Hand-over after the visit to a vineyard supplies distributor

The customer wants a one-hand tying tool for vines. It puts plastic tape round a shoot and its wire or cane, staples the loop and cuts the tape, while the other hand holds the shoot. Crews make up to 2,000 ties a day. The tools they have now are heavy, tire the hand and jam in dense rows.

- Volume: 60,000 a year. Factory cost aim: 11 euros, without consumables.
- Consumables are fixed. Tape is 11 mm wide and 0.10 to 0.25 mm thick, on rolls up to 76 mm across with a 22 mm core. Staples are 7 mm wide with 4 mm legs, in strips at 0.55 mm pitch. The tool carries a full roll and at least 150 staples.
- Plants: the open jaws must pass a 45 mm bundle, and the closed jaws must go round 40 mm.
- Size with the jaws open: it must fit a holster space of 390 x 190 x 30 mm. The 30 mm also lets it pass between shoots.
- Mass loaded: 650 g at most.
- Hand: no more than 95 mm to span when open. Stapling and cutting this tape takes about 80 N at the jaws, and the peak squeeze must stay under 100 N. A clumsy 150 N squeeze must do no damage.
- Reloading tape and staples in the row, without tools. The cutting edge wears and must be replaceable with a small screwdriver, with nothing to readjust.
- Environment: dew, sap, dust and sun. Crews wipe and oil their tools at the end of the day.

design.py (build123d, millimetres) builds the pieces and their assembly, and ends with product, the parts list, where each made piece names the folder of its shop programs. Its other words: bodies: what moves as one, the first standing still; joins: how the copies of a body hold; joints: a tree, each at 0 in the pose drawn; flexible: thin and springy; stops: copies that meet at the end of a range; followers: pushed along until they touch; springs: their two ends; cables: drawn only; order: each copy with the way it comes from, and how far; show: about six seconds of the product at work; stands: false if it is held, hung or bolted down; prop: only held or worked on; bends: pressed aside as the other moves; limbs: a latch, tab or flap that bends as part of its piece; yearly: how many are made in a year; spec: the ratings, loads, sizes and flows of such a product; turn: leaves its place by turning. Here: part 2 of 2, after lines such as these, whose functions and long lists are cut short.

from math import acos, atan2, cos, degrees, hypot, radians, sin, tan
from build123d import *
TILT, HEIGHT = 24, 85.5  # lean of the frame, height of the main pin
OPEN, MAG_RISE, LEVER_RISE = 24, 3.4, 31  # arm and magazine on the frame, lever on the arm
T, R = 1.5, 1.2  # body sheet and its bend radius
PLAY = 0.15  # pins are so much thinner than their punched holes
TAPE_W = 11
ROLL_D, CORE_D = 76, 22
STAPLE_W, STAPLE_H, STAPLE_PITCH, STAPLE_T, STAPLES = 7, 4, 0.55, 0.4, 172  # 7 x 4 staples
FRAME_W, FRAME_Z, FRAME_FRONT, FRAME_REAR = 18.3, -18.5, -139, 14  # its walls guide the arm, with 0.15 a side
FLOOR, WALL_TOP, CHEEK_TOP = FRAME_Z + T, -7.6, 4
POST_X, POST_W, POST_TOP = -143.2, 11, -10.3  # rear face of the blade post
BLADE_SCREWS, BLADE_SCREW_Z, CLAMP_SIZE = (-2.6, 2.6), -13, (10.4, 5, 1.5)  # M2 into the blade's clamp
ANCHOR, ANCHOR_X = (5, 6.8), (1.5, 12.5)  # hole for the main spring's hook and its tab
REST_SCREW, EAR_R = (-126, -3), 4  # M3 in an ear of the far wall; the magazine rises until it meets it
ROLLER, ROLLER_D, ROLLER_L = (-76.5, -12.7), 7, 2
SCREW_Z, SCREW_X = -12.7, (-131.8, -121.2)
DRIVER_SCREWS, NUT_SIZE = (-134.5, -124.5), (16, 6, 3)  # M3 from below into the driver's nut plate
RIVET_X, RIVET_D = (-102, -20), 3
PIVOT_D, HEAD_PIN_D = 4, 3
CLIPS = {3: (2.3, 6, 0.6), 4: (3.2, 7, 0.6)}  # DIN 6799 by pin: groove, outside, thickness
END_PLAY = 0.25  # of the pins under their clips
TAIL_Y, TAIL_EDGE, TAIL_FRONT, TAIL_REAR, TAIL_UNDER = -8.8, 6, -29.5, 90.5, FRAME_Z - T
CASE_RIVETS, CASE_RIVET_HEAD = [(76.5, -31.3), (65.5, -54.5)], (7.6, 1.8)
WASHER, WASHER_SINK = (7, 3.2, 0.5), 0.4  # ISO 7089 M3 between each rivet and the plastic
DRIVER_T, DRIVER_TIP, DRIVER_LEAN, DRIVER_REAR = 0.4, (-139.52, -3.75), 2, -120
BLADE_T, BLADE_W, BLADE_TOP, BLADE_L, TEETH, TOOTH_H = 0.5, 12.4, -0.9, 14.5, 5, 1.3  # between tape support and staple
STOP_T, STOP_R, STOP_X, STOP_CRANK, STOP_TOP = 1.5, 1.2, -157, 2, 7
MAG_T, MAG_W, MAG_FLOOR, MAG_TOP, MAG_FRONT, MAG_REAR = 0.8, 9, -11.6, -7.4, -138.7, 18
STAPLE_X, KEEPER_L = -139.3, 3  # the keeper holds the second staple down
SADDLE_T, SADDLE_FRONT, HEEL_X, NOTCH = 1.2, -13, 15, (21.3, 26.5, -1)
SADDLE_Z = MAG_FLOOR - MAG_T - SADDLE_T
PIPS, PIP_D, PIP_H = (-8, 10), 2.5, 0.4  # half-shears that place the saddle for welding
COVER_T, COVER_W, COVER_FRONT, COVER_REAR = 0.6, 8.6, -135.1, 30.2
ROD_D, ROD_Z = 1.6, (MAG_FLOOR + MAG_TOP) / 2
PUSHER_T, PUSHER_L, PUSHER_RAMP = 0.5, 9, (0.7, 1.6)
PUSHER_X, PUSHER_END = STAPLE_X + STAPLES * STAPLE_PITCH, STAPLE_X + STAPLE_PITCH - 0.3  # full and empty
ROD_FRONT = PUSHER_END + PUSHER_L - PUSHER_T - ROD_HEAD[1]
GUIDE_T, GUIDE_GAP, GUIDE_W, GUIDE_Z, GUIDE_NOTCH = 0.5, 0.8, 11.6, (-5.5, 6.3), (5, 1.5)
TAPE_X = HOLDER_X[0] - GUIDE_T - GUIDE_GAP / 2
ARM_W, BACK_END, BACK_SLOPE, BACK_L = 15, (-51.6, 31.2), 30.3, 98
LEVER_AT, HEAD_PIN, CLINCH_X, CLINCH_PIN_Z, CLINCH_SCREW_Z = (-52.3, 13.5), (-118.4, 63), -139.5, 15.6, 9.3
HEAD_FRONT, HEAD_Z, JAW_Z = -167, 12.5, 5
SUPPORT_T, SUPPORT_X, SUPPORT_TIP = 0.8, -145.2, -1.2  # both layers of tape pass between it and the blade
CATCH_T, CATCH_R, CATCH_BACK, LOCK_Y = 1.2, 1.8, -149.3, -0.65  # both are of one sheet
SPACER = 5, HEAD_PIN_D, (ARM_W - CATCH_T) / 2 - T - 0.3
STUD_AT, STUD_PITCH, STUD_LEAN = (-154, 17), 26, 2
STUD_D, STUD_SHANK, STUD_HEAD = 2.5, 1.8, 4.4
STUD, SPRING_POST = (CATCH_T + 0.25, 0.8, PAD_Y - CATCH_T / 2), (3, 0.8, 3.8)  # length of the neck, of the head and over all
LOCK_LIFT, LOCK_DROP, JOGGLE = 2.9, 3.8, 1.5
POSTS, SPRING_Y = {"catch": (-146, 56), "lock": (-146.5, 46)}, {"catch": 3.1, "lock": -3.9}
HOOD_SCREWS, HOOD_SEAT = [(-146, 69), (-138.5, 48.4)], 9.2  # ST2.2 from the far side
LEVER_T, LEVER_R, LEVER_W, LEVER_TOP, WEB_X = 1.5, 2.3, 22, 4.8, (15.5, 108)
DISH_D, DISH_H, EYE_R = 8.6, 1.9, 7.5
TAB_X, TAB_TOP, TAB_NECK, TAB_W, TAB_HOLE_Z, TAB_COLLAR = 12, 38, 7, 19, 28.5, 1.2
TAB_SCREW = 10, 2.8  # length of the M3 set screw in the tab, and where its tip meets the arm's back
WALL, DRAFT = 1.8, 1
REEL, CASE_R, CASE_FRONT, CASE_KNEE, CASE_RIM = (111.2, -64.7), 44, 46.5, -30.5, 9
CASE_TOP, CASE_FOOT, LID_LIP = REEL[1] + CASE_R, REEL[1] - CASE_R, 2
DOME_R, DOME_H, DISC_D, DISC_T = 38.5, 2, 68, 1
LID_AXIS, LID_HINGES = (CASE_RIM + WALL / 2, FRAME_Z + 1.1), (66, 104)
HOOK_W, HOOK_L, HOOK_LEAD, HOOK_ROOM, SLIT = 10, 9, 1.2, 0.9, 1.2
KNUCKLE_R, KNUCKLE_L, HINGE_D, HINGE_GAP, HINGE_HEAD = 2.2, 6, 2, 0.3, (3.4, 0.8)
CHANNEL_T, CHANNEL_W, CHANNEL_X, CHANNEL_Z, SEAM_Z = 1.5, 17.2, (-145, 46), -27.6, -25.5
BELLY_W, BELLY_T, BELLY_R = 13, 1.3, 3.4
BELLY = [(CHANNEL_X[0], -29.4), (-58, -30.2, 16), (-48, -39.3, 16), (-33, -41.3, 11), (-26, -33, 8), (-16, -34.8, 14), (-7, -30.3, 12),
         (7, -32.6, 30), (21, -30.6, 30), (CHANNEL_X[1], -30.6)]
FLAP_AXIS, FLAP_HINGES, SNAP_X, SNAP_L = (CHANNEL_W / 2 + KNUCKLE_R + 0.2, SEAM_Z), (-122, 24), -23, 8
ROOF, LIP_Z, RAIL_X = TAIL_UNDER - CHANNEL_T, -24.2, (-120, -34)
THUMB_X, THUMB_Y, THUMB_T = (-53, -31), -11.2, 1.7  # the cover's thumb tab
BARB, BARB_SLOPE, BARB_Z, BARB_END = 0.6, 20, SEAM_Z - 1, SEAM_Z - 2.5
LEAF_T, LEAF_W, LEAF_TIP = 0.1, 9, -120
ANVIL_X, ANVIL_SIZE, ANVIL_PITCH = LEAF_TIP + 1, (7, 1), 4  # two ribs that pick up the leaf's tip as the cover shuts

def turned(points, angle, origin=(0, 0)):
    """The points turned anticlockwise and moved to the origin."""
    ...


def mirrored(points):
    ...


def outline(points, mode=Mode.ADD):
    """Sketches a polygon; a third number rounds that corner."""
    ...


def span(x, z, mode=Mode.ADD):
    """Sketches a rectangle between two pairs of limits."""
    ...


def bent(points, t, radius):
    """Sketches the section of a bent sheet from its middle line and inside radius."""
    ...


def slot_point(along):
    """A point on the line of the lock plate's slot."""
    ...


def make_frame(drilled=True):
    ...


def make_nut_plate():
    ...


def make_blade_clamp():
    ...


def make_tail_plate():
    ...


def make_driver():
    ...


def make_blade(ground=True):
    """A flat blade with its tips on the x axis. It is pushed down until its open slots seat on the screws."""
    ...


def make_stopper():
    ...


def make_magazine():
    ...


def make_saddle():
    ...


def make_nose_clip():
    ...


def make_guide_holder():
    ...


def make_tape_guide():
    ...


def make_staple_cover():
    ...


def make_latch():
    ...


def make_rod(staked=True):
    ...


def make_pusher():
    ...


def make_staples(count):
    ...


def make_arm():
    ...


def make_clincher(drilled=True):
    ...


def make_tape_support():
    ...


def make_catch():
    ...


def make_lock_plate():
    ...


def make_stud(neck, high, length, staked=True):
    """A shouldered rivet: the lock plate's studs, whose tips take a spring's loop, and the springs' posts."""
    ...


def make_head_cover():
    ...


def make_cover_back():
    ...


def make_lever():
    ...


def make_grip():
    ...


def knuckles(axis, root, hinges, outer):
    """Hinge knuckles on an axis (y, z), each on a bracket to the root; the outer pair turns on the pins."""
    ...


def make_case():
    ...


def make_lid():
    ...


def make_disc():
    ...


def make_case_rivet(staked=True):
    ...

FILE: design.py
def make_tape_channel():
    half, inner = CHANNEL_W / 2, CHANNEL_W / 2 - CHANNEL_T
    y, z = FLAP_AXIS
    with BuildPart() as body:
        with BuildSketch(Plane.YZ.offset(CHANNEL_X[0])):
            outline([(half, SEAM_Z), (half - 0.1, TAIL_UNDER, 1.2), (0.1 - half, TAIL_UNDER, 1.2), (-half, SEAM_Z), (0.05 - half, CHANNEL_Z, 1.1),
                     (-inner, CHANNEL_Z), (0.1 - inner, ROOF), (inner - 0.1, ROOF, 0.6), (inner, SEAM_Z)])
        extrude(amount=CHANNEL_X[1] - CHANNEL_X[0])
        with BuildSketch(Plane.XY.offset(TAIL_UNDER)):  # rails and a pad under the frame
            for way in (1, -1):
                span(RAIL_X, sorted((way * (inner - 0.9), way * (inner + 0.1))))
            with Locations((RIVET_X[0], 0)):
                Circle(WASHER[0] / 2)
        extrude(amount=T)
        with BuildSketch(Plane.XZ):  # round lip that leads the tape clear of the blade's screws
            outline([(CHANNEL_X[0], ROOF), (CHANNEL_X[0], LIP_Z, 1), (CHANNEL_X[0] + CHANNEL_T, LIP_Z, 0.4), (CHANNEL_X[0] + CHANNEL_T, ROOF)])
        extrude(amount=inner, both=True)
        with BuildSketch(Plane.XY.offset(ROOF)):  # ribs that keep the leaf straight
            with Locations((RIVET_X[0], 0)), GridLocations(1, LEAF_W + 1.2, 1, 2):
                Rectangle(8, 1)
        extrude(amount=-0.8)
        with BuildSketch(Plane.XZ):  # the skirt is cut back over the cover's thumb tab
            span((THUMB_X[0] - 0.5, THUMB_X[1] + 0.5), (CHANNEL_Z, SEAM_Z))
        extrude(amount=half, mode=Mode.SUBTRACT)
        with BuildSketch(Plane.XY.offset(ROOF)):  # ribs that guide the tape and seat the cover
            with Locations(*[(x, 0) for x in range(CHANNEL_X[0] + 5, CHANNEL_X[1], 9) if min(abs(x - SNAP_X), abs(x - RIVET_X[0]) + 3) > SNAP_L]), GridLocations(1, TAPE_W + 2.4, 1, 2):
                Rectangle(1.1, 1.6)
        extrude(amount=SEAM_Z - ROOF, taper=DRAFT)
        with BuildSketch(Plane.YZ.offset(SNAP_X)):  # hook for the cover, behind the tail plate
            span((-half, -inner + 0.2), (CHANNEL_Z, ROOF))
        extrude(amount=SNAP_L / 2 + SLIT, both=True, mode=Mode.SUBTRACT)
        with BuildSketch(Plane.YZ.offset(SNAP_X)):  # its barb slopes and stands off its root, so that a thumb on the tab springs it aside
            crest = BARB_Z - BARB * tan(radians(BARB_SLOPE))
            outline([(-inner - 0.85, ROOF), (-inner - 0.7, BARB_END), (-inner, BARB_END), (BARB - inner, crest - 0.3), (BARB - inner, crest),
                     (-inner, BARB_Z), (-inner, ROOF)])
        extrude(amount=SNAP_L / 2, both=True)
        with BuildSketch(Plane.YZ.offset(SNAP_X)):  # window through which the mould forms its barb
            outline([(-inner, SEAM_Z), (1.2 - inner, SEAM_Z), (1.4 - inner, TAIL_UNDER), (-inner - 0.1, TAIL_UNDER)])
        extrude(amount=SNAP_L / 2, both=True, mode=Mode.SUBTRACT)
        knuckles(FLAP_AXIS, [(y, z), (y, z + KNUCKLE_R), (half - 0.5, z + KNUCKLE_R), (half - 0.5, z)], FLAP_HINGES, False)
        with Locations(*[(x, 0, TAIL_UNDER) for x in RIVET_X]):
            Cylinder(RIVET_D / 2 + 0.05, 5, mode=Mode.SUBTRACT)
        with Locations(*[(x, 0, TAIL_UNDER) for x in DRIVER_SCREWS]):  # the driver is set through these holes
            Cylinder(3.3, 5, mode=Mode.SUBTRACT)
    return body.part


def belly(inset):
    """The channel cover's outside, or with an inset the room in it."""
    half = BELLY_W / 2 - inset
    with BuildPart() as body:
        with BuildSketch(Plane.XZ):
            outline([(CHANNEL_X[0] - 5, BELLY[0][1])] + BELLY[1:-1] + [(CHANNEL_X[1] + 5, BELLY[-1][1]), (CHANNEL_X[1] + 5, -15), (CHANNEL_X[0] - 5, -15)])
            if inset:
                offset(amount=-inset)
        extrude(amount=BELLY_W, both=True)
        with BuildSketch(Plane.YZ):
            outline(mirrored([(half + 0.2, SEAM_Z + 12), (half - 0.4, SEAM_Z - 24)]))
        extrude(amount=200, both=True, mode=Mode.INTERSECT)
        fillet([e for e in body.edges() if abs(e.center().Y) > 3 and e.bounding_box().max.Z < SEAM_Z], BELLY_R - inset)
        with BuildSketch(Plane.XZ):
            span(CHANNEL_X, (-50, SEAM_Z))
        extrude(amount=BELLY_W, both=True, mode=Mode.INTERSECT)
    return body.part


def make_channel_cover():
    y, z = FLAP_AXIS
    with BuildPart() as flap:
        with BuildSketch(Plane.XY.offset(SEAM_Z)):  # slanted ribs, and the anvil of the tape leaf
            with Locations(*[(x, 0) for x in (-104, -88, -72, 26, 38)]):
                Rectangle(1, 20, rotation=40)
            with Locations((ANVIL_X, 0)), GridLocations(1, ANVIL_PITCH, 1, 2):
                Rectangle(*ANVIL_SIZE)
        extrude(amount=-4.5, taper=-DRAFT)
        add(belly(BELLY_T), mode=Mode.INTERSECT)
        add(belly(0) - belly(BELLY_T))
        with BuildSketch(Plane.XY.offset(SEAM_Z)):  # rims that carry the fingers' squeeze to the channel, and a lug for its hook
            span(CHANNEL_X, (CHANNEL_T + 0.2 - CHANNEL_W / 2, 1 - BELLY_W / 2))
            span(CHANNEL_X, (BELLY_W / 2 - 1, CHANNEL_W / 2 - 0.2))
            with Locations((SNAP_X, -BELLY_W / 2)):
                Rectangle(SNAP_L, 1.1)
        extrude(amount=BARB_Z - SEAM_Z)
        with BuildSketch(Plane.YZ.offset(THUMB_X[0])):  # thumb tab
            outline([(1 - BELLY_W / 2, SEAM_Z), (-CHANNEL_W / 2, SEAM_Z), (THUMB_Y, SEAM_Z - 1.1, 0.5), (THUMB_Y, SEAM_Z - 1.1 - THUMB_T, 0.5),
                     (-CHANNEL_W / 2, SEAM_Z - THUMB_T), (1 - BELLY_W / 2, SEAM_Z - THUMB_T)])
        extrude(amount=THUMB_X[1] - THUMB_X[0])
        knuckles(FLAP_AXIS, [(y, z), (BELLY_W / 2 - 1, z), (BELLY_W / 2 - 1, z - 1.5), (y, z - 1.5)], FLAP_HINGES, True)
    return flap.part


def make_tape_leaf():
    level = ROOF - LEAF_T / 2
    with BuildPart() as leaf:
        with BuildSketch(Plane.XZ):
            bent([(RIVET_X[0] + 5, level), (RIVET_X[0] - 5, level), (LEAF_TIP, SEAM_Z + LEAF_T / 2)], LEAF_T, 1)
        extrude(amount=LEAF_W / 2, both=True)
        with Locations((RIVET_X[0], 0, level)):
            Cylinder(RIVET_D / 2 + 0.05, LEAF_T, mode=Mode.SUBTRACT)
    return leaf.part


def pin_ends(d, grip):
    """Where a pin's groove and its tip lie."""
    neck = -grip - END_PLAY, -grip - END_PLAY - CLIPS[d][2] - 0.05
    return neck, neck[1] - 0.9


def make_pin(d, grip, head, high, crown):
    """A headed pin along -z with the groove for a DIN 6799 clip. The middle of its head is raised or sunk by crown."""
    neck, tip = pin_ends(d, grip)
    with BuildPart() as pin:
        with BuildSketch(Plane.XZ):
            outline([(0, high + crown), (0.22 * head, high + crown), (0.32 * head, high), (head / 2, high, 0.4), (head / 2, 0),
                     ((d - PLAY) / 2, 0), ((d - PLAY) / 2, tip, 0.3), (0, tip)])
            span((CLIPS[d][0] / 2, d), neck, Mode.SUBTRACT)
        revolve(axis=Axis.Z)
    return pin.part


def make_hinge_pin():
    with BuildPart() as pin:
        with BuildSketch(Plane.XZ):
            span((0, HINGE_HEAD[0] / 2), (0, HINGE_HEAD[1]))
            span((0, HINGE_D / 2), (-2 * KNUCKLE_L, 0))
        revolve(axis=Axis.Z)
    return pin.part


ROLLER_Y = FRAME_W / 2 + ROLLER_L + 0.1
LEVER_Y = LEVER_W / 2 - DISH_H  # a third roller in the far dish brings the lever pin's clip out to where it can be pushed on
PINS = {"main": (PIVOT_D, FRAME_W, 7.2, 1.1, 0.3), "lever": (PIVOT_D, 2 * LEVER_Y + ROLLER_L, 8.2, 1.6, -0.25),
        "roller": (PIVOT_D, 2 * ROLLER_Y, 9.4, 1.3, 0.1), "head": (HEAD_PIN_D, ARM_W, 5, 0.8, 0.5)}  # d, grip, head, its height and crown


def make_tube(outside, inside, length):
    """Rollers, spacers, washers, coil springs and the tape roll."""
    with BuildPart() as tube:
        with BuildSketch():
            Circle(outside / 2)
            Circle(inside / 2, mode=Mode.SUBTRACT)
        extrude(amount=length)
    return tube.part


def make_roller():
    return make_tube(ROLLER_D, PIVOT_D, ROLLER_L)


def make_spacer():
    return make_tube(*SPACER)


def make_clip(d):
    groove, outside, wide = CLIPS[d]
    with BuildPart() as clip:
        with BuildSketch():
            Circle(outside / 2)
            Circle(groove / 2, mode=Mode.SUBTRACT)
            outline([(0, -0.42 * groove), (outside, -0.6 * groove), (outside, 0.6 * groove), (0, 0.42 * groove)], Mode.SUBTRACT)
        extrude(amount=wide)
    return clip.part


def make_screw(d, length, head, high):
    """Pan or truss head screw with a cross recess."""
    with BuildPart() as screw:
        with BuildSketch(Plane.XZ):
            outline([(0, high), (head / 2, high, 0.6 * high), (head / 2, 0), (d / 2, 0), (d / 2, -length), (0, -length)])
        revolve(axis=Axis.Z)
        for plane in (Plane.XZ, Plane.YZ):
            with BuildSketch(plane):
                outline(mirrored([(d / 2, high), (d / 8, 0.3 * high)]))
            extrude(amount=d / 9, both=True, mode=Mode.SUBTRACT)
    return screw.part


def make_set_screw(d, length):
    """Set screw with a flat point and a hexagon socket."""
    with BuildPart() as screw:
        with BuildSketch(Plane.XZ):
            outline([(0, 0), (d / 2, 0), (d / 2, d / 6 - length), (d / 3, -length), (0, -length)])
        revolve(axis=Axis.Z)
        with BuildSketch():
            RegularPolygon(d / 4, 6, major_radius=False)
        extrude(amount=-d / 2, mode=Mode.SUBTRACT)
    return screw.part


def make_rivet(grip):
    """Solid rivet as set."""
    with BuildPart() as rivet:
        with BuildSketch(Plane.XZ):
            outline([(0, 1.8), (2.62, 1.8, 1.75), (2.62, 0), (RIVET_D / 2, 0), (RIVET_D / 2, -grip), (2.62, -grip), (2.62, -grip - 1.8, 1.75), (0, -grip - 1.8)])
        revolve(axis=Axis.Z)
    return rivet.part


FRAME = Pos(0, 0, HEIGHT) * Rot(0, -TILT, 0)
ARM, MAG = FRAME * Rot(0, OPEN, 0), FRAME * Rot(0, MAG_RISE, 0)
LEVER = ARM * Pos(LEVER_AT[0], 0, LEVER_AT[1]) * Rot(0, -LEVER_RISE, 0)


def at(body, point, y=0):
    return (body * Pos(point[0], y, point[1])).position


def way(body, x, z):
    return at(body, (x, z)) - body.position


def across(body, point, y):
    """The place of a pin or screw whose head faces the near side."""
    return body * Pos(point[0], y, point[1]) * Rot(90, 0, 0)


def along(body, x, y, z):
    return body * Pos(x, y, z) * Rot(0, 90, 0)


def short(a, b, first, last):
    """The ends of a spring that is hooked to two points."""
    unit = (b - a).normalized()
    return a + unit * first, b - unit * last


def head_spring_ends(name, anchor, d):
    y = SPRING_Y[name]
    return short(at(ARM, anchor, y), at(ARM, POSTS[name], y), d / 2, STUD_HEAD / 2)

# The main spring hooks on the lever pin and the frame's anchor, the catch spring on the clincher's pin and its post, and the lock spring
# on the lower stud and its post, so that it pulls along the slots. The magazine spring stands over a rivet's head, and the pusher
# spring rides on the rod. All are drawn as tubes without loops
SPRINGS = {  # ends, outside, wire, active coils, free length, kind of ends
    "main": (*short(at(ARM, LEVER_AT), at(FRAME, ANCHOR), PIVOT_D / 2 + 0.4, 4.5), 7.5, 1.5, 25, 39.7, "hooks"),
    "magazine": (at(FRAME, (RIVET_X[0], FLOOR)), at(FRAME, (RIVET_X[0], -6.6)), 7, 0.6, 4, 16, "closed"),
    "pusher": (at(MAG, (PUSHER_X + PUSHER_L, ROD_Z)), at(MAG, (COVER_REAR - COVER_T, ROD_Z)), 3.4, 0.35, 145, 190, "closed"),
    "catch": (*head_spring_ends("catch", (CLINCH_X, CLINCH_PIN_Z), HEAD_PIN_D), 4.6, 0.6, 34, 22.5, "hooks"),
    "lock": (*head_spring_ends("lock", STUD_AT, STUD_HEAD), 3.6, 0.45, 32, 15.3, "hooks")}


def make_spring(name):
    a, b, outside, wire = SPRINGS[name][:4]
    return make_tube(outside, outside - 2 * wire, (b - a).length)


def spring_place(name):
    a, b = SPRINGS[name][:2]
    return Plane(a, (0, 1, 0), b - a).location


if __name__ == "__main__":
    pin = {name: make_pin(*sizes) for name, sizes in PINS.items()}
    big_clip, small_clip, clip_face = make_clip(PIVOT_D), make_clip(HEAD_PIN_D), END_PLAY + CLIPS[PIVOT_D][2] + 0.02
    head_pins = [HEAD_PIN, (CLINCH_X, CLINCH_PIN_Z)]
    pivots = [(FRAME, (0, 0), FRAME_W / 2), (FRAME, ROLLER, ROLLER_Y), (ARM, LEVER_AT, LEVER_Y + ROLLER_L)]
    inward, flip = KNUCKLE_L + HINGE_GAP / 2, Rot(180, 0, 0)
    hinges = [place for axis, (front, rear) in ((LID_AXIS, LID_HINGES), (FLAP_AXIS, FLAP_HINGES))
              for place in (along(FRAME, front + inward, *axis), along(FRAME, rear - inward, *axis) * flip)]
    assembly = Compound(children=[
        FRAME * make_frame(),  # Frame-1
        FRAME * make_tail_plate(),  # Tail plate-1
        FRAME * make_driver(),  # Driver-1
        FRAME * Pos(sum(DRIVER_SCREWS) / 2, 0, FLOOR + DRIVER_T) * make_nut_plate(),  # Nut plate-1
        *[FRAME * Pos(x, 0, FRAME_Z) * flip * make_screw(3, 6, 5.6, 2.4) for x in DRIVER_SCREWS],  # Driver screw
        FRAME * Plane.YZ.location * Pos(0, BLADE_TOP, POST_X) * make_blade(),  # Blade-1
        FRAME * Plane.YZ.location * Pos(0, BLADE_SCREW_Z, POST_X + BLADE_T) * make_blade_clamp(),  # Blade clamp-1
        *[along(FRAME, POST_X - T, y, BLADE_SCREW_Z) * flip * make_screw(2, 4, 4, 1.6) for y in BLADE_SCREWS],  # Blade screw
        across(FRAME, REST_SCREW, FRAME_W / 2) * flip * make_screw(3, 4, 5.6, 2.4),  # Rest screw-1
        FRAME * make_stopper(),  # Stopper-1
        *[across(FRAME, (x, SCREW_Z), -FRAME_W / 2 - STOP_T) * make_screw(3, 4, 6.9, 1.9) for x in SCREW_X],  # Stopper screw
        across(FRAME, (0, 0), -FRAME_W / 2) * pin["main"],  # Main pin-1
        across(FRAME, ROLLER, -ROLLER_Y) * pin["roller"],  # Roller pin-1
        *[across(FRAME, ROLLER, y) * make_roller() for y in (ROLLER_L + 0.05 - ROLLER_Y, ROLLER_Y - 0.05)],  # Roller
        FRAME * make_case(),  # Reel case-1
        FRAME * make_lid(),  # Case lid-1
        across(FRAME, REEL, TAIL_Y - DOME_H) * make_disc(),  # Disc-1
        *[across(FRAME, p, TAIL_Y - T) * make_case_rivet() for p in CASE_RIVETS],  # Case rivet
        *[across(FRAME, p, TAIL_Y + WALL - WASHER_SINK + WASHER[2]) * make_tube(*WASHER) for p in CASE_RIVETS],  # Washer
        FRAME * make_tape_channel(),  # Tape channel-1
        FRAME * make_channel_cover(),  # Channel cover-1
        FRAME * make_tape_leaf(),  # Tape leaf-1
        *[FRAME * Pos(x, 0, z) * flip * make_tube(*WASHER) for x, z in zip(RIVET_X, (ROOF - LEAF_T, ROOF))],  # Washer
        FRAME * Pos(RIVET_X[0], 0, FLOOR) * make_rivet(FLOOR - ROOF + LEAF_T + WASHER[2]),  # Leaf rivet-1
        FRAME * Pos(RIVET_X[1], 0, FLOOR) * make_rivet(FLOOR - ROOF + WASHER[2]),  # Tail rivet-1
        *[place * make_hinge_pin() for place in hinges],  # Hinge pin
        across(FRAME, REEL, TAPE_W / 2) * make_tube(ROLL_D, CORE_D, TAPE_W),  # Tape roll-1
        MAG * make_magazine(),  # Magazine-1
        MAG * make_saddle(),  # Saddle-1
        FRAME * make_nose_clip(),  # Nose clip-1
        FRAME * make_guide_holder(),  # Guide holder-1
        FRAME * make_tape_guide(),  # Tape guide-1
        spring_place("magazine") * make_spring("magazine"),  # Magazine spring-1
        MAG * make_staple_cover(),  # Staple cover-1
        MAG * make_latch(),  # Latch-1
        along(MAG, ROD_FRONT, 0, ROD_Z) * make_rod(),  # Rod-1
        MAG * Pos(PUSHER_X, 0, ROD_Z) * make_pusher(),  # Pusher-1
        spring_place("pusher") * make_spring("pusher"),  # Pusher spring-1
        MAG * Pos(STAPLE_X, 0, MAG_FLOOR) * make_staples(1),  # Staple-1
        MAG * Pos(STAPLE_X + STAPLE_PITCH, 0, MAG_FLOOR) * make_staples(STAPLES - 1),  # Staple strip-1
        ARM * make_arm(),  # Arm-1
        ARM * make_clincher(),  # Clincher-1
        ARM * make_tape_support(),  # Tape support-1
        across(ARM, (CLINCH_X, CLINCH_SCREW_Z), -ARM_W / 2) * make_screw(3, 8, 5.6, 2.4),  # Clincher screw-1
        *[across(ARM, p, -ARM_W / 2) * pin["head"] for p in head_pins],  # Head pin
        *[across(ARM, p, ARM_W / 2 + clip_face) * small_clip for p in head_pins],  # Small clip
        *[across(ARM, HEAD_PIN, y) * make_spacer() for y in (-CATCH_T / 2 - 0.15, ARM_W / 2 - T - 0.15)],  # Spacer
        ARM * make_catch(),  # Catch-1
        ARM * make_lock_plate(),  # Lock plate-1
        *[across(ARM, slot_point(s), -CATCH_T / 2) * make_stud(*STUD) for s in (0, STUD_PITCH)],  # Stud
        across(ARM, POSTS["catch"], CATCH_T / 2) * flip * make_stud(*SPRING_POST),  # Spring post-1
        across(ARM, POSTS["lock"], LOCK_Y - CATCH_T) * make_stud(*SPRING_POST),  # Spring post-2
        spring_place("catch") * make_spring("catch"),  # Catch spring-1
        spring_place("lock") * make_spring("lock"),  # Lock spring-1
        ARM * make_head_cover(),  # Head cover-1
        ARM * make_cover_back(),  # Cover back-1
        *[across(ARM, p, HOOD_SEAT) * flip * make_screw(2.2, 16, 4.2, 1.8) for p in HOOD_SCREWS],  # Cover screw
        LEVER * make_lever(),  # Lever-1
        LEVER * make_grip(),  # Grip-1
        along(LEVER, sum(TAB_SCREW), 0, TAB_HOLE_Z) * make_set_screw(3, TAB_SCREW[0]),  # Lever stop screw-1
        across(ARM, LEVER_AT, -LEVER_Y) * pin["lever"],  # Lever pin-1
        across(ARM, LEVER_AT, LEVER_Y + ROLLER_L) * make_roller(),  # Roller-3
        *[across(body, p, y + clip_face) * big_clip for body, p, y in pivots],  # Clip
        spring_place("main") * make_spring("main"),  # Main spring-1
    ])


def made(name, material, finish, **more):
    return {name: {"folder": name.lower().replace(" ", "_"), "material": material, "finish": finish, **more}}


def each(names, material, finish, **more):
    return {k: v for name in names for k, v in made(name, material, finish, **more).items()}


def screw(standard, d, pitch, length):
    return {"bought": f"{standard} M{d}x{length} with locking patch", "finish": "nickel", "material": "steel", "grams": round(d * d * length / 80, 1),
            "threads": [{"male": True, "d": d, "pitch": pitch, "from": [0, 0, 0], "to": [0, 0, -length]}]}


def copies(*names):
    return [f"{name}-{k}" for name in names for k in (1, 2)]


def joint(name, kind, on, point, axis, **more):
    return {"name": name, "type": kind, "on": on, "moves": name, "at": point, "axis": axis, **more}


def tape_path(y):
    """From the roll through the channel and the guide to the catch."""
    start, level = turned([(ROLL_D / 2, 0)], 208, REEL)[0], SEAM_Z + GUIDE_GAP / 2
    slope = way(FRAME, -0.46, 0.89)
    return [["frame", at(FRAME, start, y), slope], ["frame", at(FRAME, (CASE_FRONT + 4.5, level - 3), y), slope],
            ["frame", at(FRAME, (CASE_FRONT + 1, level), y), -REAR], ["frame", at(FRAME, (CHANNEL_X[0] + 1.5, level), y), -REAR],
            ["frame", at(FRAME, (CHANNEL_X[0] - 0.6, LIP_Z + 1), y), way(FRAME, -0.21, 0.98)],
            ["magazine", at(FRAME, (TAPE_X, GUIDE_Z[0]), y), UP], ["magazine", at(FRAME, (TAPE_X, GUIDE_Z[1]), y), way(ARM, -0.1, 1)],
            ["arm", at(ARM, (SUPPORT_X - GUIDE_GAP / 2, JAW_Z), y), way(ARM, 0, 1)]]


def put(what, side=None, travel=30):
    return {"put": [what] if isinstance(what, str) else what, **({"from": side, "travel": travel} if side else {})}


UP, DOWN, REAR = way(FRAME, 0, 1), way(FRAME, 0, -1), way(FRAME, 1, 0)
GREEN, RED, NEAR, FAR = "#7fbf3a plastic", "#e0505a plastic", [0, -1, 0], [0, 1, 0]
LEVER_SWING, LIGHT_SQUEEZE, ARM_SWING, MAG_SWING, CATCH_SWING = 32.9, 26, 26.25, 2, 7.8
product = {
    "name": "Hand tape binder for vines",
    "yearly": 60000,
    "stands": False,
    "pieces": {
        **each(["Frame", "Tail plate", "Arm", "Stopper"], "structural steel S355", "nickel"),
        **each(["Lever", "Driver"], "steel C45", "nickel"),
        **each(["Nut plate", "Blade clamp", "Magazine", "Saddle", "Nose clip", "Guide holder", "Tape guide", "Pusher", "Tape support"], "steel DC01", "nickel"),
        **each(["Main pin", "Roller pin", "Lever pin", "Head pin", "Hinge pin", "Roller"], "cold-heading steel C10C", "nickel"),
        **made("Spacer", "mild steel S235", "nickel"),
        **each(["Catch", "Lock plate"], "steel C45", "blackened steel"),
        **each(["Reel case", "Case lid", "Tape channel", "Channel cover"], "PP", GREEN),
        **each(["Main spring", "Magazine spring", "Pusher spring", "Catch spring", "Lock spring"], "spring steel", "zinc steel"),
        **each(["Case rivet", "Stud", "Spring post", "Rod"], "cold-heading steel C10C", "nickel", set=True),
        **made("Blade", "stainless steel 420", "stainless steel"),
        **made("Clincher", "sintered steel", "nickel"),
        **made("Staple cover", "stainless steel 430", "blackened steel"),
        **made("Latch", "stainless spring steel 301", "blackened steel"),
        **made("Tape leaf", "stainless spring steel 301", "stainless steel", flexible=True),
        **each(["Head cover", "Cover back"], "PP", "#4cc24c plastic"),
        **made("Grip", "TPE", "black plastic"),
        **made("Disc", "PP", "white plastic"),
        "Stopper screw": screw("truss head screw JIS B1111", 3, 0.5, 4), "Clincher screw": screw("pan head screw ISO 7045", 3, 0.5, 8),
        "Driver screw": screw("pan head screw ISO 7045", 3, 0.5, 6), "Rest screw": screw("pan head screw ISO 7045", 3, 0.5, 4),
        "Blade screw": screw("pan head screw ISO 7045", 2, 0.4, 4), "Cover screw": {"bought": "TAPPING 2.2x16"},
        "Lever stop screw": {**screw("set screw ISO 4026", 3, 0.5, TAB_SCREW[0]), "grams": 0.4},
        # solid rivets DIN 660 3 x 8, named by their grip
        "Leaf rivet": {"bought": "RIVET 3x5.1"}, "Tail rivet": {"bought": "RIVET 3x5"},
        "Clip": {"bought": "DIN6799 3.2"}, "Small clip": {"bought": "DIN6799 2.3"}, "Washer": {"bought": "ISO7089 M3"},
        "Tape roll": {"bought": "roll of PVC tying tape 11 x 0.15", "finish": RED, "material": "PVC", "grams": 55, "prop": True},
        # the staple doesn't spring back: the clincher folds its legs for good
        "Staple": {"bought": "staple 7 x 4", "finish": "zinc steel", "material": "steel", "grams": 0.03, "flexible": True},
        "Staple strip": {"bought": "strip of staples 7 x 4", "finish": "zinc steel", "material": "steel", "grams": 4, "prop": True},
    },
    "bodies": {  # a spring is listed with the body at one of its ends, and pins, clips and spacers can turn in their holes
        "frame": ["Frame-1"],
        "arm": ["Arm-1", "Clincher-1", "Tape support-1", "Clincher screw-1", *copies("Head pin", "Small clip", "Spacer", "Cover screw"),
                "Head cover-1", "Cover back-1", "Catch spring-1", "Lever pin-1", "Roller-3", "Clip-3", "Main spring-1"],
        "lever": ["Lever-1", "Grip-1", "Lever stop screw-1"],
        "magazine": ["Magazine-1", "Saddle-1", "Nose clip-1", "Guide holder-1", "Tape guide-1",
                     "Staple strip-1"],  # the pusher feeds the strip on by one staple for each tie
        "pusher unit": ["Staple cover-1", "Latch-1", "Rod-1", "Pusher spring-1"],
        "pusher": ["Pusher-1"],
        "staple": ["Staple-1"],
        "catch": ["Catch-1", *copies("Stud"), "Spring post-1", "Lock spring-1"],
        "lock": ["Lock plate-1", "Spring post-2"],
        "lid": ["Case lid-1"],
        "flap": ["Channel cover-1"],
        "roll": ["Tape roll-1"],
        "near roller": ["Roller-1"],
        "far roller": ["Roller-2"],
    },
    "joins": [  # steel is spot welded, and the outlet's wall by laser, before it is plated or blackened; the disc is welded ultrasonically
        ["Tail plate-1", "Frame-1", "weld"], ["Disc-1", "Reel case-1", "weld"],
        *[[f"Case rivet-{k}", f"Washer-{k}", "stake"] for k in (1, 2)],
        *[[f"Hinge pin-{k + 1}", host, "press"] for k, host in enumerate(["Reel case-1"] * 2 + ["Tape channel-1"] * 2)],
        ["Saddle-1", "Magazine-1", "weld"], ["Nose clip-1", "Magazine-1", "weld"], ["Guide holder-1", "Nose clip-1", "weld"], ["Tape guide-1", "Guide holder-1", "weld"],
        ["Latch-1", "Staple cover-1", "weld"], ["Rod-1", "Staple cover-1", "stake"],
        *[[stud, "Catch-1", "stake"] for stud in [*copies("Stud"), "Spring post-1"]], ["Spring post-2", "Lock plate-1", "stake"],
        ["Grip-1", "Lever-1", "overmould"],
    ],
    "joints": [
        joint("arm", "hinge", "frame", at(FRAME, (0, 0)), NEAR, range=[0, ARM_SWING]),
        # play and flex let the lever go on by 2.7 degrees, until its web lands on the arm and takes any harder squeeze
        joint("lever", "hinge", "arm", at(ARM, LEVER_AT), FAR, range=[0, LEVER_SWING], holds_by=["Lever-1", "Roller-1"]),
        joint("magazine", "hinge", "frame", at(FRAME, (0, 0)), NEAR, range=[0, MAG_SWING]),
        # the driver shears the staple off its strip, and it leaves in the tape
        joint("staple", "slide", "magazine", at(MAG, (STAPLE_X, MAG_FLOOR)), UP, range=[0, 6], comes_out=True),
        joint("catch", "hinge", "arm", at(ARM, HEAD_PIN), FAR, range=[0, CATCH_SWING]),  # at 0 its spring presses it on the tape
        # at 0 its nose lies on the sill; with the catch open it drops in front of the sill
        joint("lock", "slide", "catch", at(ARM, STUD_AT), way(ARM, *turned([(0, 1)], STUD_LEAN)[0]), range=[-LOCK_DROP, LOCK_LIFT]),
        # the hand holds it only while it is drawn out; at 0 the latch's ears hold it in the saddle's notches
        joint("pusher unit", "slide", "magazine", at(MAG, (0, ROD_Z)), way(MAG, 1, 0), range=[0, 170], comes_out=True,
              after={"latch": 8}, holds_by="hand"),
        # it also runs this way inside the magazine as the staples are used up
        joint("pusher", "slide", "pusher unit", at(MAG, (PUSHER_X, ROD_Z)), way(MAG, -1, 0), range=[0, PUSHER_X - PUSHER_END],
              after={"latch": 8, "pusher unit": 170}),
        joint("lid", "hinge", "frame", at(FRAME, (REEL[0], LID_AXIS[1]), LID_AXIS[0]), way(FRAME, 1, 0), range=[0, 177], after={"lid hook": 7},
              holds_by=["lid hook", "Case lid-1"]),
        joint("flap", "hinge", "frame", at(FRAME, (0, FLAP_AXIS[1]), FLAP_AXIS[0]), way(FRAME, 1, 0), range=[0, 206], after={"flap hook": 10.5},
              holds_by=["flap hook", "Channel cover-1"]),
        joint("roll", "hinge", "frame", at(FRAME, REEL), FAR),
        *[joint(name, "hinge", "frame", at(FRAME, ROLLER), FAR) for name in ("near roller", "far roller")],
    ],
    "limbs": [
        {"name": "latch", "of": "Latch-1", "box": [[7, -6, -6], [48, 6, 12]], "at": at(MAG, (7, -5.3)), "axis": NEAR, "range": [0, 8]},
        {"name": "lid hook", "of": "Reel case-1", "axis": REAR, "range": [0, 7], "at": at(FRAME, (REEL[0], CASE_FOOT + 1), CASE_RIM - HOOK_L),
         "box": [[REEL[0] - HOOK_W / 2 - 0.5, CASE_RIM - HOOK_L + 0.1, CASE_FOOT - 2], [REEL[0] + HOOK_W / 2 + 0.5, CASE_RIM + 5, CASE_FOOT + 3]]},
        {"name": "flap hook", "of": "Tape channel-1", "axis": -REAR, "range": [0, 10.5], "at": at(FRAME, (SNAP_X, ROOF), -7.5),
         "box": [[SNAP_X - SNAP_L / 2 - 0.5, -9, BARB_END - 0.5], [SNAP_X + SNAP_L / 2 + 0.5, -6, ROOF - 0.1]]},
    ],
    "followers": [
        {"joint": "arm", "between": ["Lever-1", "Roller-1"], "toward": -1},
        {"joint": "magazine", "between": ["Nose clip-1", "Clincher-1"], "toward": -1},
        {"joint": "staple", "between": ["Staple-1", "Driver-1"], "toward": -1},
        {"joint": "lock", "between": ["Lock plate-1", "Stopper-1", "Arm-1"], "toward": -1},
        {"joint": "catch", "between": ["Lock plate-1", "Stopper-1", "Arm-1"], "toward": -1},
    ],
    "stops": [
        {"joint": "arm", "at": 0, "between": ["Lever-1", "Roller-1"]},
        {"joint": "magazine", "at": 0, "between": ["Nose clip-1", "Rest screw-1"]},
        {"joint": "lever", "at": 0, "between": ["Lever stop screw-1", "Arm-1"]},
    ],
    "bends": [["Staple-1", "Clincher-1"]],  # folded for good
    "cables": [{"d": GUIDE_GAP, "finish": RED, "through": tape_path(y * GUIDE_GAP)} for y in range(-6, 7)],
    "springs": [{"copy": copy, "from": [first, SPRINGS[name][0]], "to": [last, SPRINGS[name][1]]} for copy, name, first, last in (
        ("Main spring-1", "main", "arm", "frame"), ("Magazine spring-1", "magazine", "frame", "magazine"),
        ("Pusher spring-1", "pusher", "pusher", "pusher unit"), ("Catch spring-1", "catch", "arm", "catch"), ("Lock spring-1", "lock", "catch", "lock"))],
    "order": [
        put("Frame-1"), put("Tail plate-1", DOWN), put("Driver-1", UP), put("Nut plate-1", UP), put(copies("Driver screw"), DOWN),
        {"group": "case", "steps": [put("Reel case-1"), put("Disc-1", NEAR)]},
        put("@case", FAR), put(copies("Washer"), FAR), put(copies("Case rivet"), NEAR), put("Tape channel-1", DOWN), put("Tape leaf-1", DOWN),

        put(["Washer-3", "Washer-4"], DOWN), put(["Leaf rivet-1", "Tail rivet-1"], DOWN),  # set on the steel side
        put("Magazine spring-1", UP),
        {"group": "magazine", "steps": [put("Magazine-1"), {"put": ["Saddle-1"], "path": [way(MAG, 0, -PIP_H - 0.1), way(MAG, 40, 0)]},
                                        put("Nose clip-1", UP), put("Guide holder-1", -REAR), put("Tape guide-1", -REAR)]},

        {"put": ["@magazine"], "turn": {"at": at(MAG, (HEEL_X, SADDLE_Z)), "axis": FAR, "angle": 6}, "path": [way(FRAME, -31, 3.3), UP * 40]},
        put("Rest screw-1", FAR), put("Blade-1", UP), put("Blade clamp-1", NEAR), put(copies("Blade screw"), -REAR),
        {"group": "lock", "steps": [put("Lock plate-1"), put("Spring post-2", NEAR)]},
        {"group": "catch", "steps": [put("Catch-1"), put("Spring post-1", FAR), put("@lock", NEAR), put(copies("Stud"), NEAR),
                                     put("Lock spring-1", NEAR)]},
        {"group": "arm", "steps": [
            put("Arm-1"), {"put": ["@catch"], "path": [way(ARM, -5, 0), way(ARM, 0, -70)]}, put(copies("Spacer"), way(ARM, 0, -1)), put("Head pin-1", NEAR),
            put("Small clip-1", way(ARM, -1, 0)), put("Head pin-2", NEAR), put("Small clip-2", way(ARM, -1, 0)),
            put("Catch spring-1", way(ARM, 1, 1)),
            put("Head cover-1", NEAR), put("Cover back-1", FAR), put(copies("Cover screw"), FAR),
            put("Tape support-1", way(ARM, 1, 0)), put("Clincher-1", way(ARM, 0, -1)), put("Clincher screw-1", NEAR)]},
        {"put": ["@arm"], "path": [-REAR * 5, UP * 40]}, put("Main pin-1", NEAR), put("Clip-1", -REAR),
        {"group": "lever", "steps": [put("Lever-1"), put("Grip-1", way(LEVER, 1, 0))]},  # the grip is moulded in place
        # the pin is threaded through the main spring's loop, and the spring is then stretched onto its anchor
        put("Main spring-1", UP), put("@lever", way(ARM, 0.3, 1), 90), put("Lever pin-1", NEAR), put("Roller-3", FAR), put("Clip-3", way(ARM, -1, 0)),
        put("Roller-1", NEAR), put("Roller-2", FAR), put("Roller pin-1", NEAR), put("Clip-2", -REAR), put("Stopper-1", NEAR), put(copies("Stopper screw"), NEAR),
        put("Lever stop screw-1", way(LEVER, 1, 0)),
        put("Staple-1", way(MAG, 1, 0), 190), put("Staple strip-1", way(MAG, 1, 0), 190),
        {"group": "pusher unit", "steps": [put("Rod-1"), put("Pusher-1", way(MAG, 1, 0), 90), put("Pusher spring-1", way(MAG, 1, 0), 70),
                                           put("Staple cover-1", way(MAG, 1, 0)), put("Latch-1", UP)]},
        put("@pusher unit", way(MAG, 1, 0), 190),
        put("Tape roll-1", FAR), put("Channel cover-1", DOWN), put("Case lid-1", FAR),
        put(["Hinge pin-1", "Hinge pin-3"], REAR, 13), put(["Hinge pin-2", "Hinge pin-4"], -REAR, 13),
    ],
    "show": [{"move": {"lever": LEVER_SWING}, "seconds": 1.8}, {"move": {"lever": 0}, "seconds": 1.3},  # staple and cut; the catch stays open
             {"move": {"lever": LIGHT_SQUEEZE}, "seconds": 1.2}, {"move": {"catch": 0}, "seconds": 0.2},  # its spring snaps it onto the tape
             {"move": {"lever": 0, "roll": 90}, "seconds": 1.6}],  # draw the tape
    "spec": {"size": [340, None, 170], "grams": 550, "work": [{"drive": "lever", "by": "hand", "out": "staple", "travel": 4, "newtons": 80}],
             "loads": [{"joint": "lever", "newtons": 150}]},
}
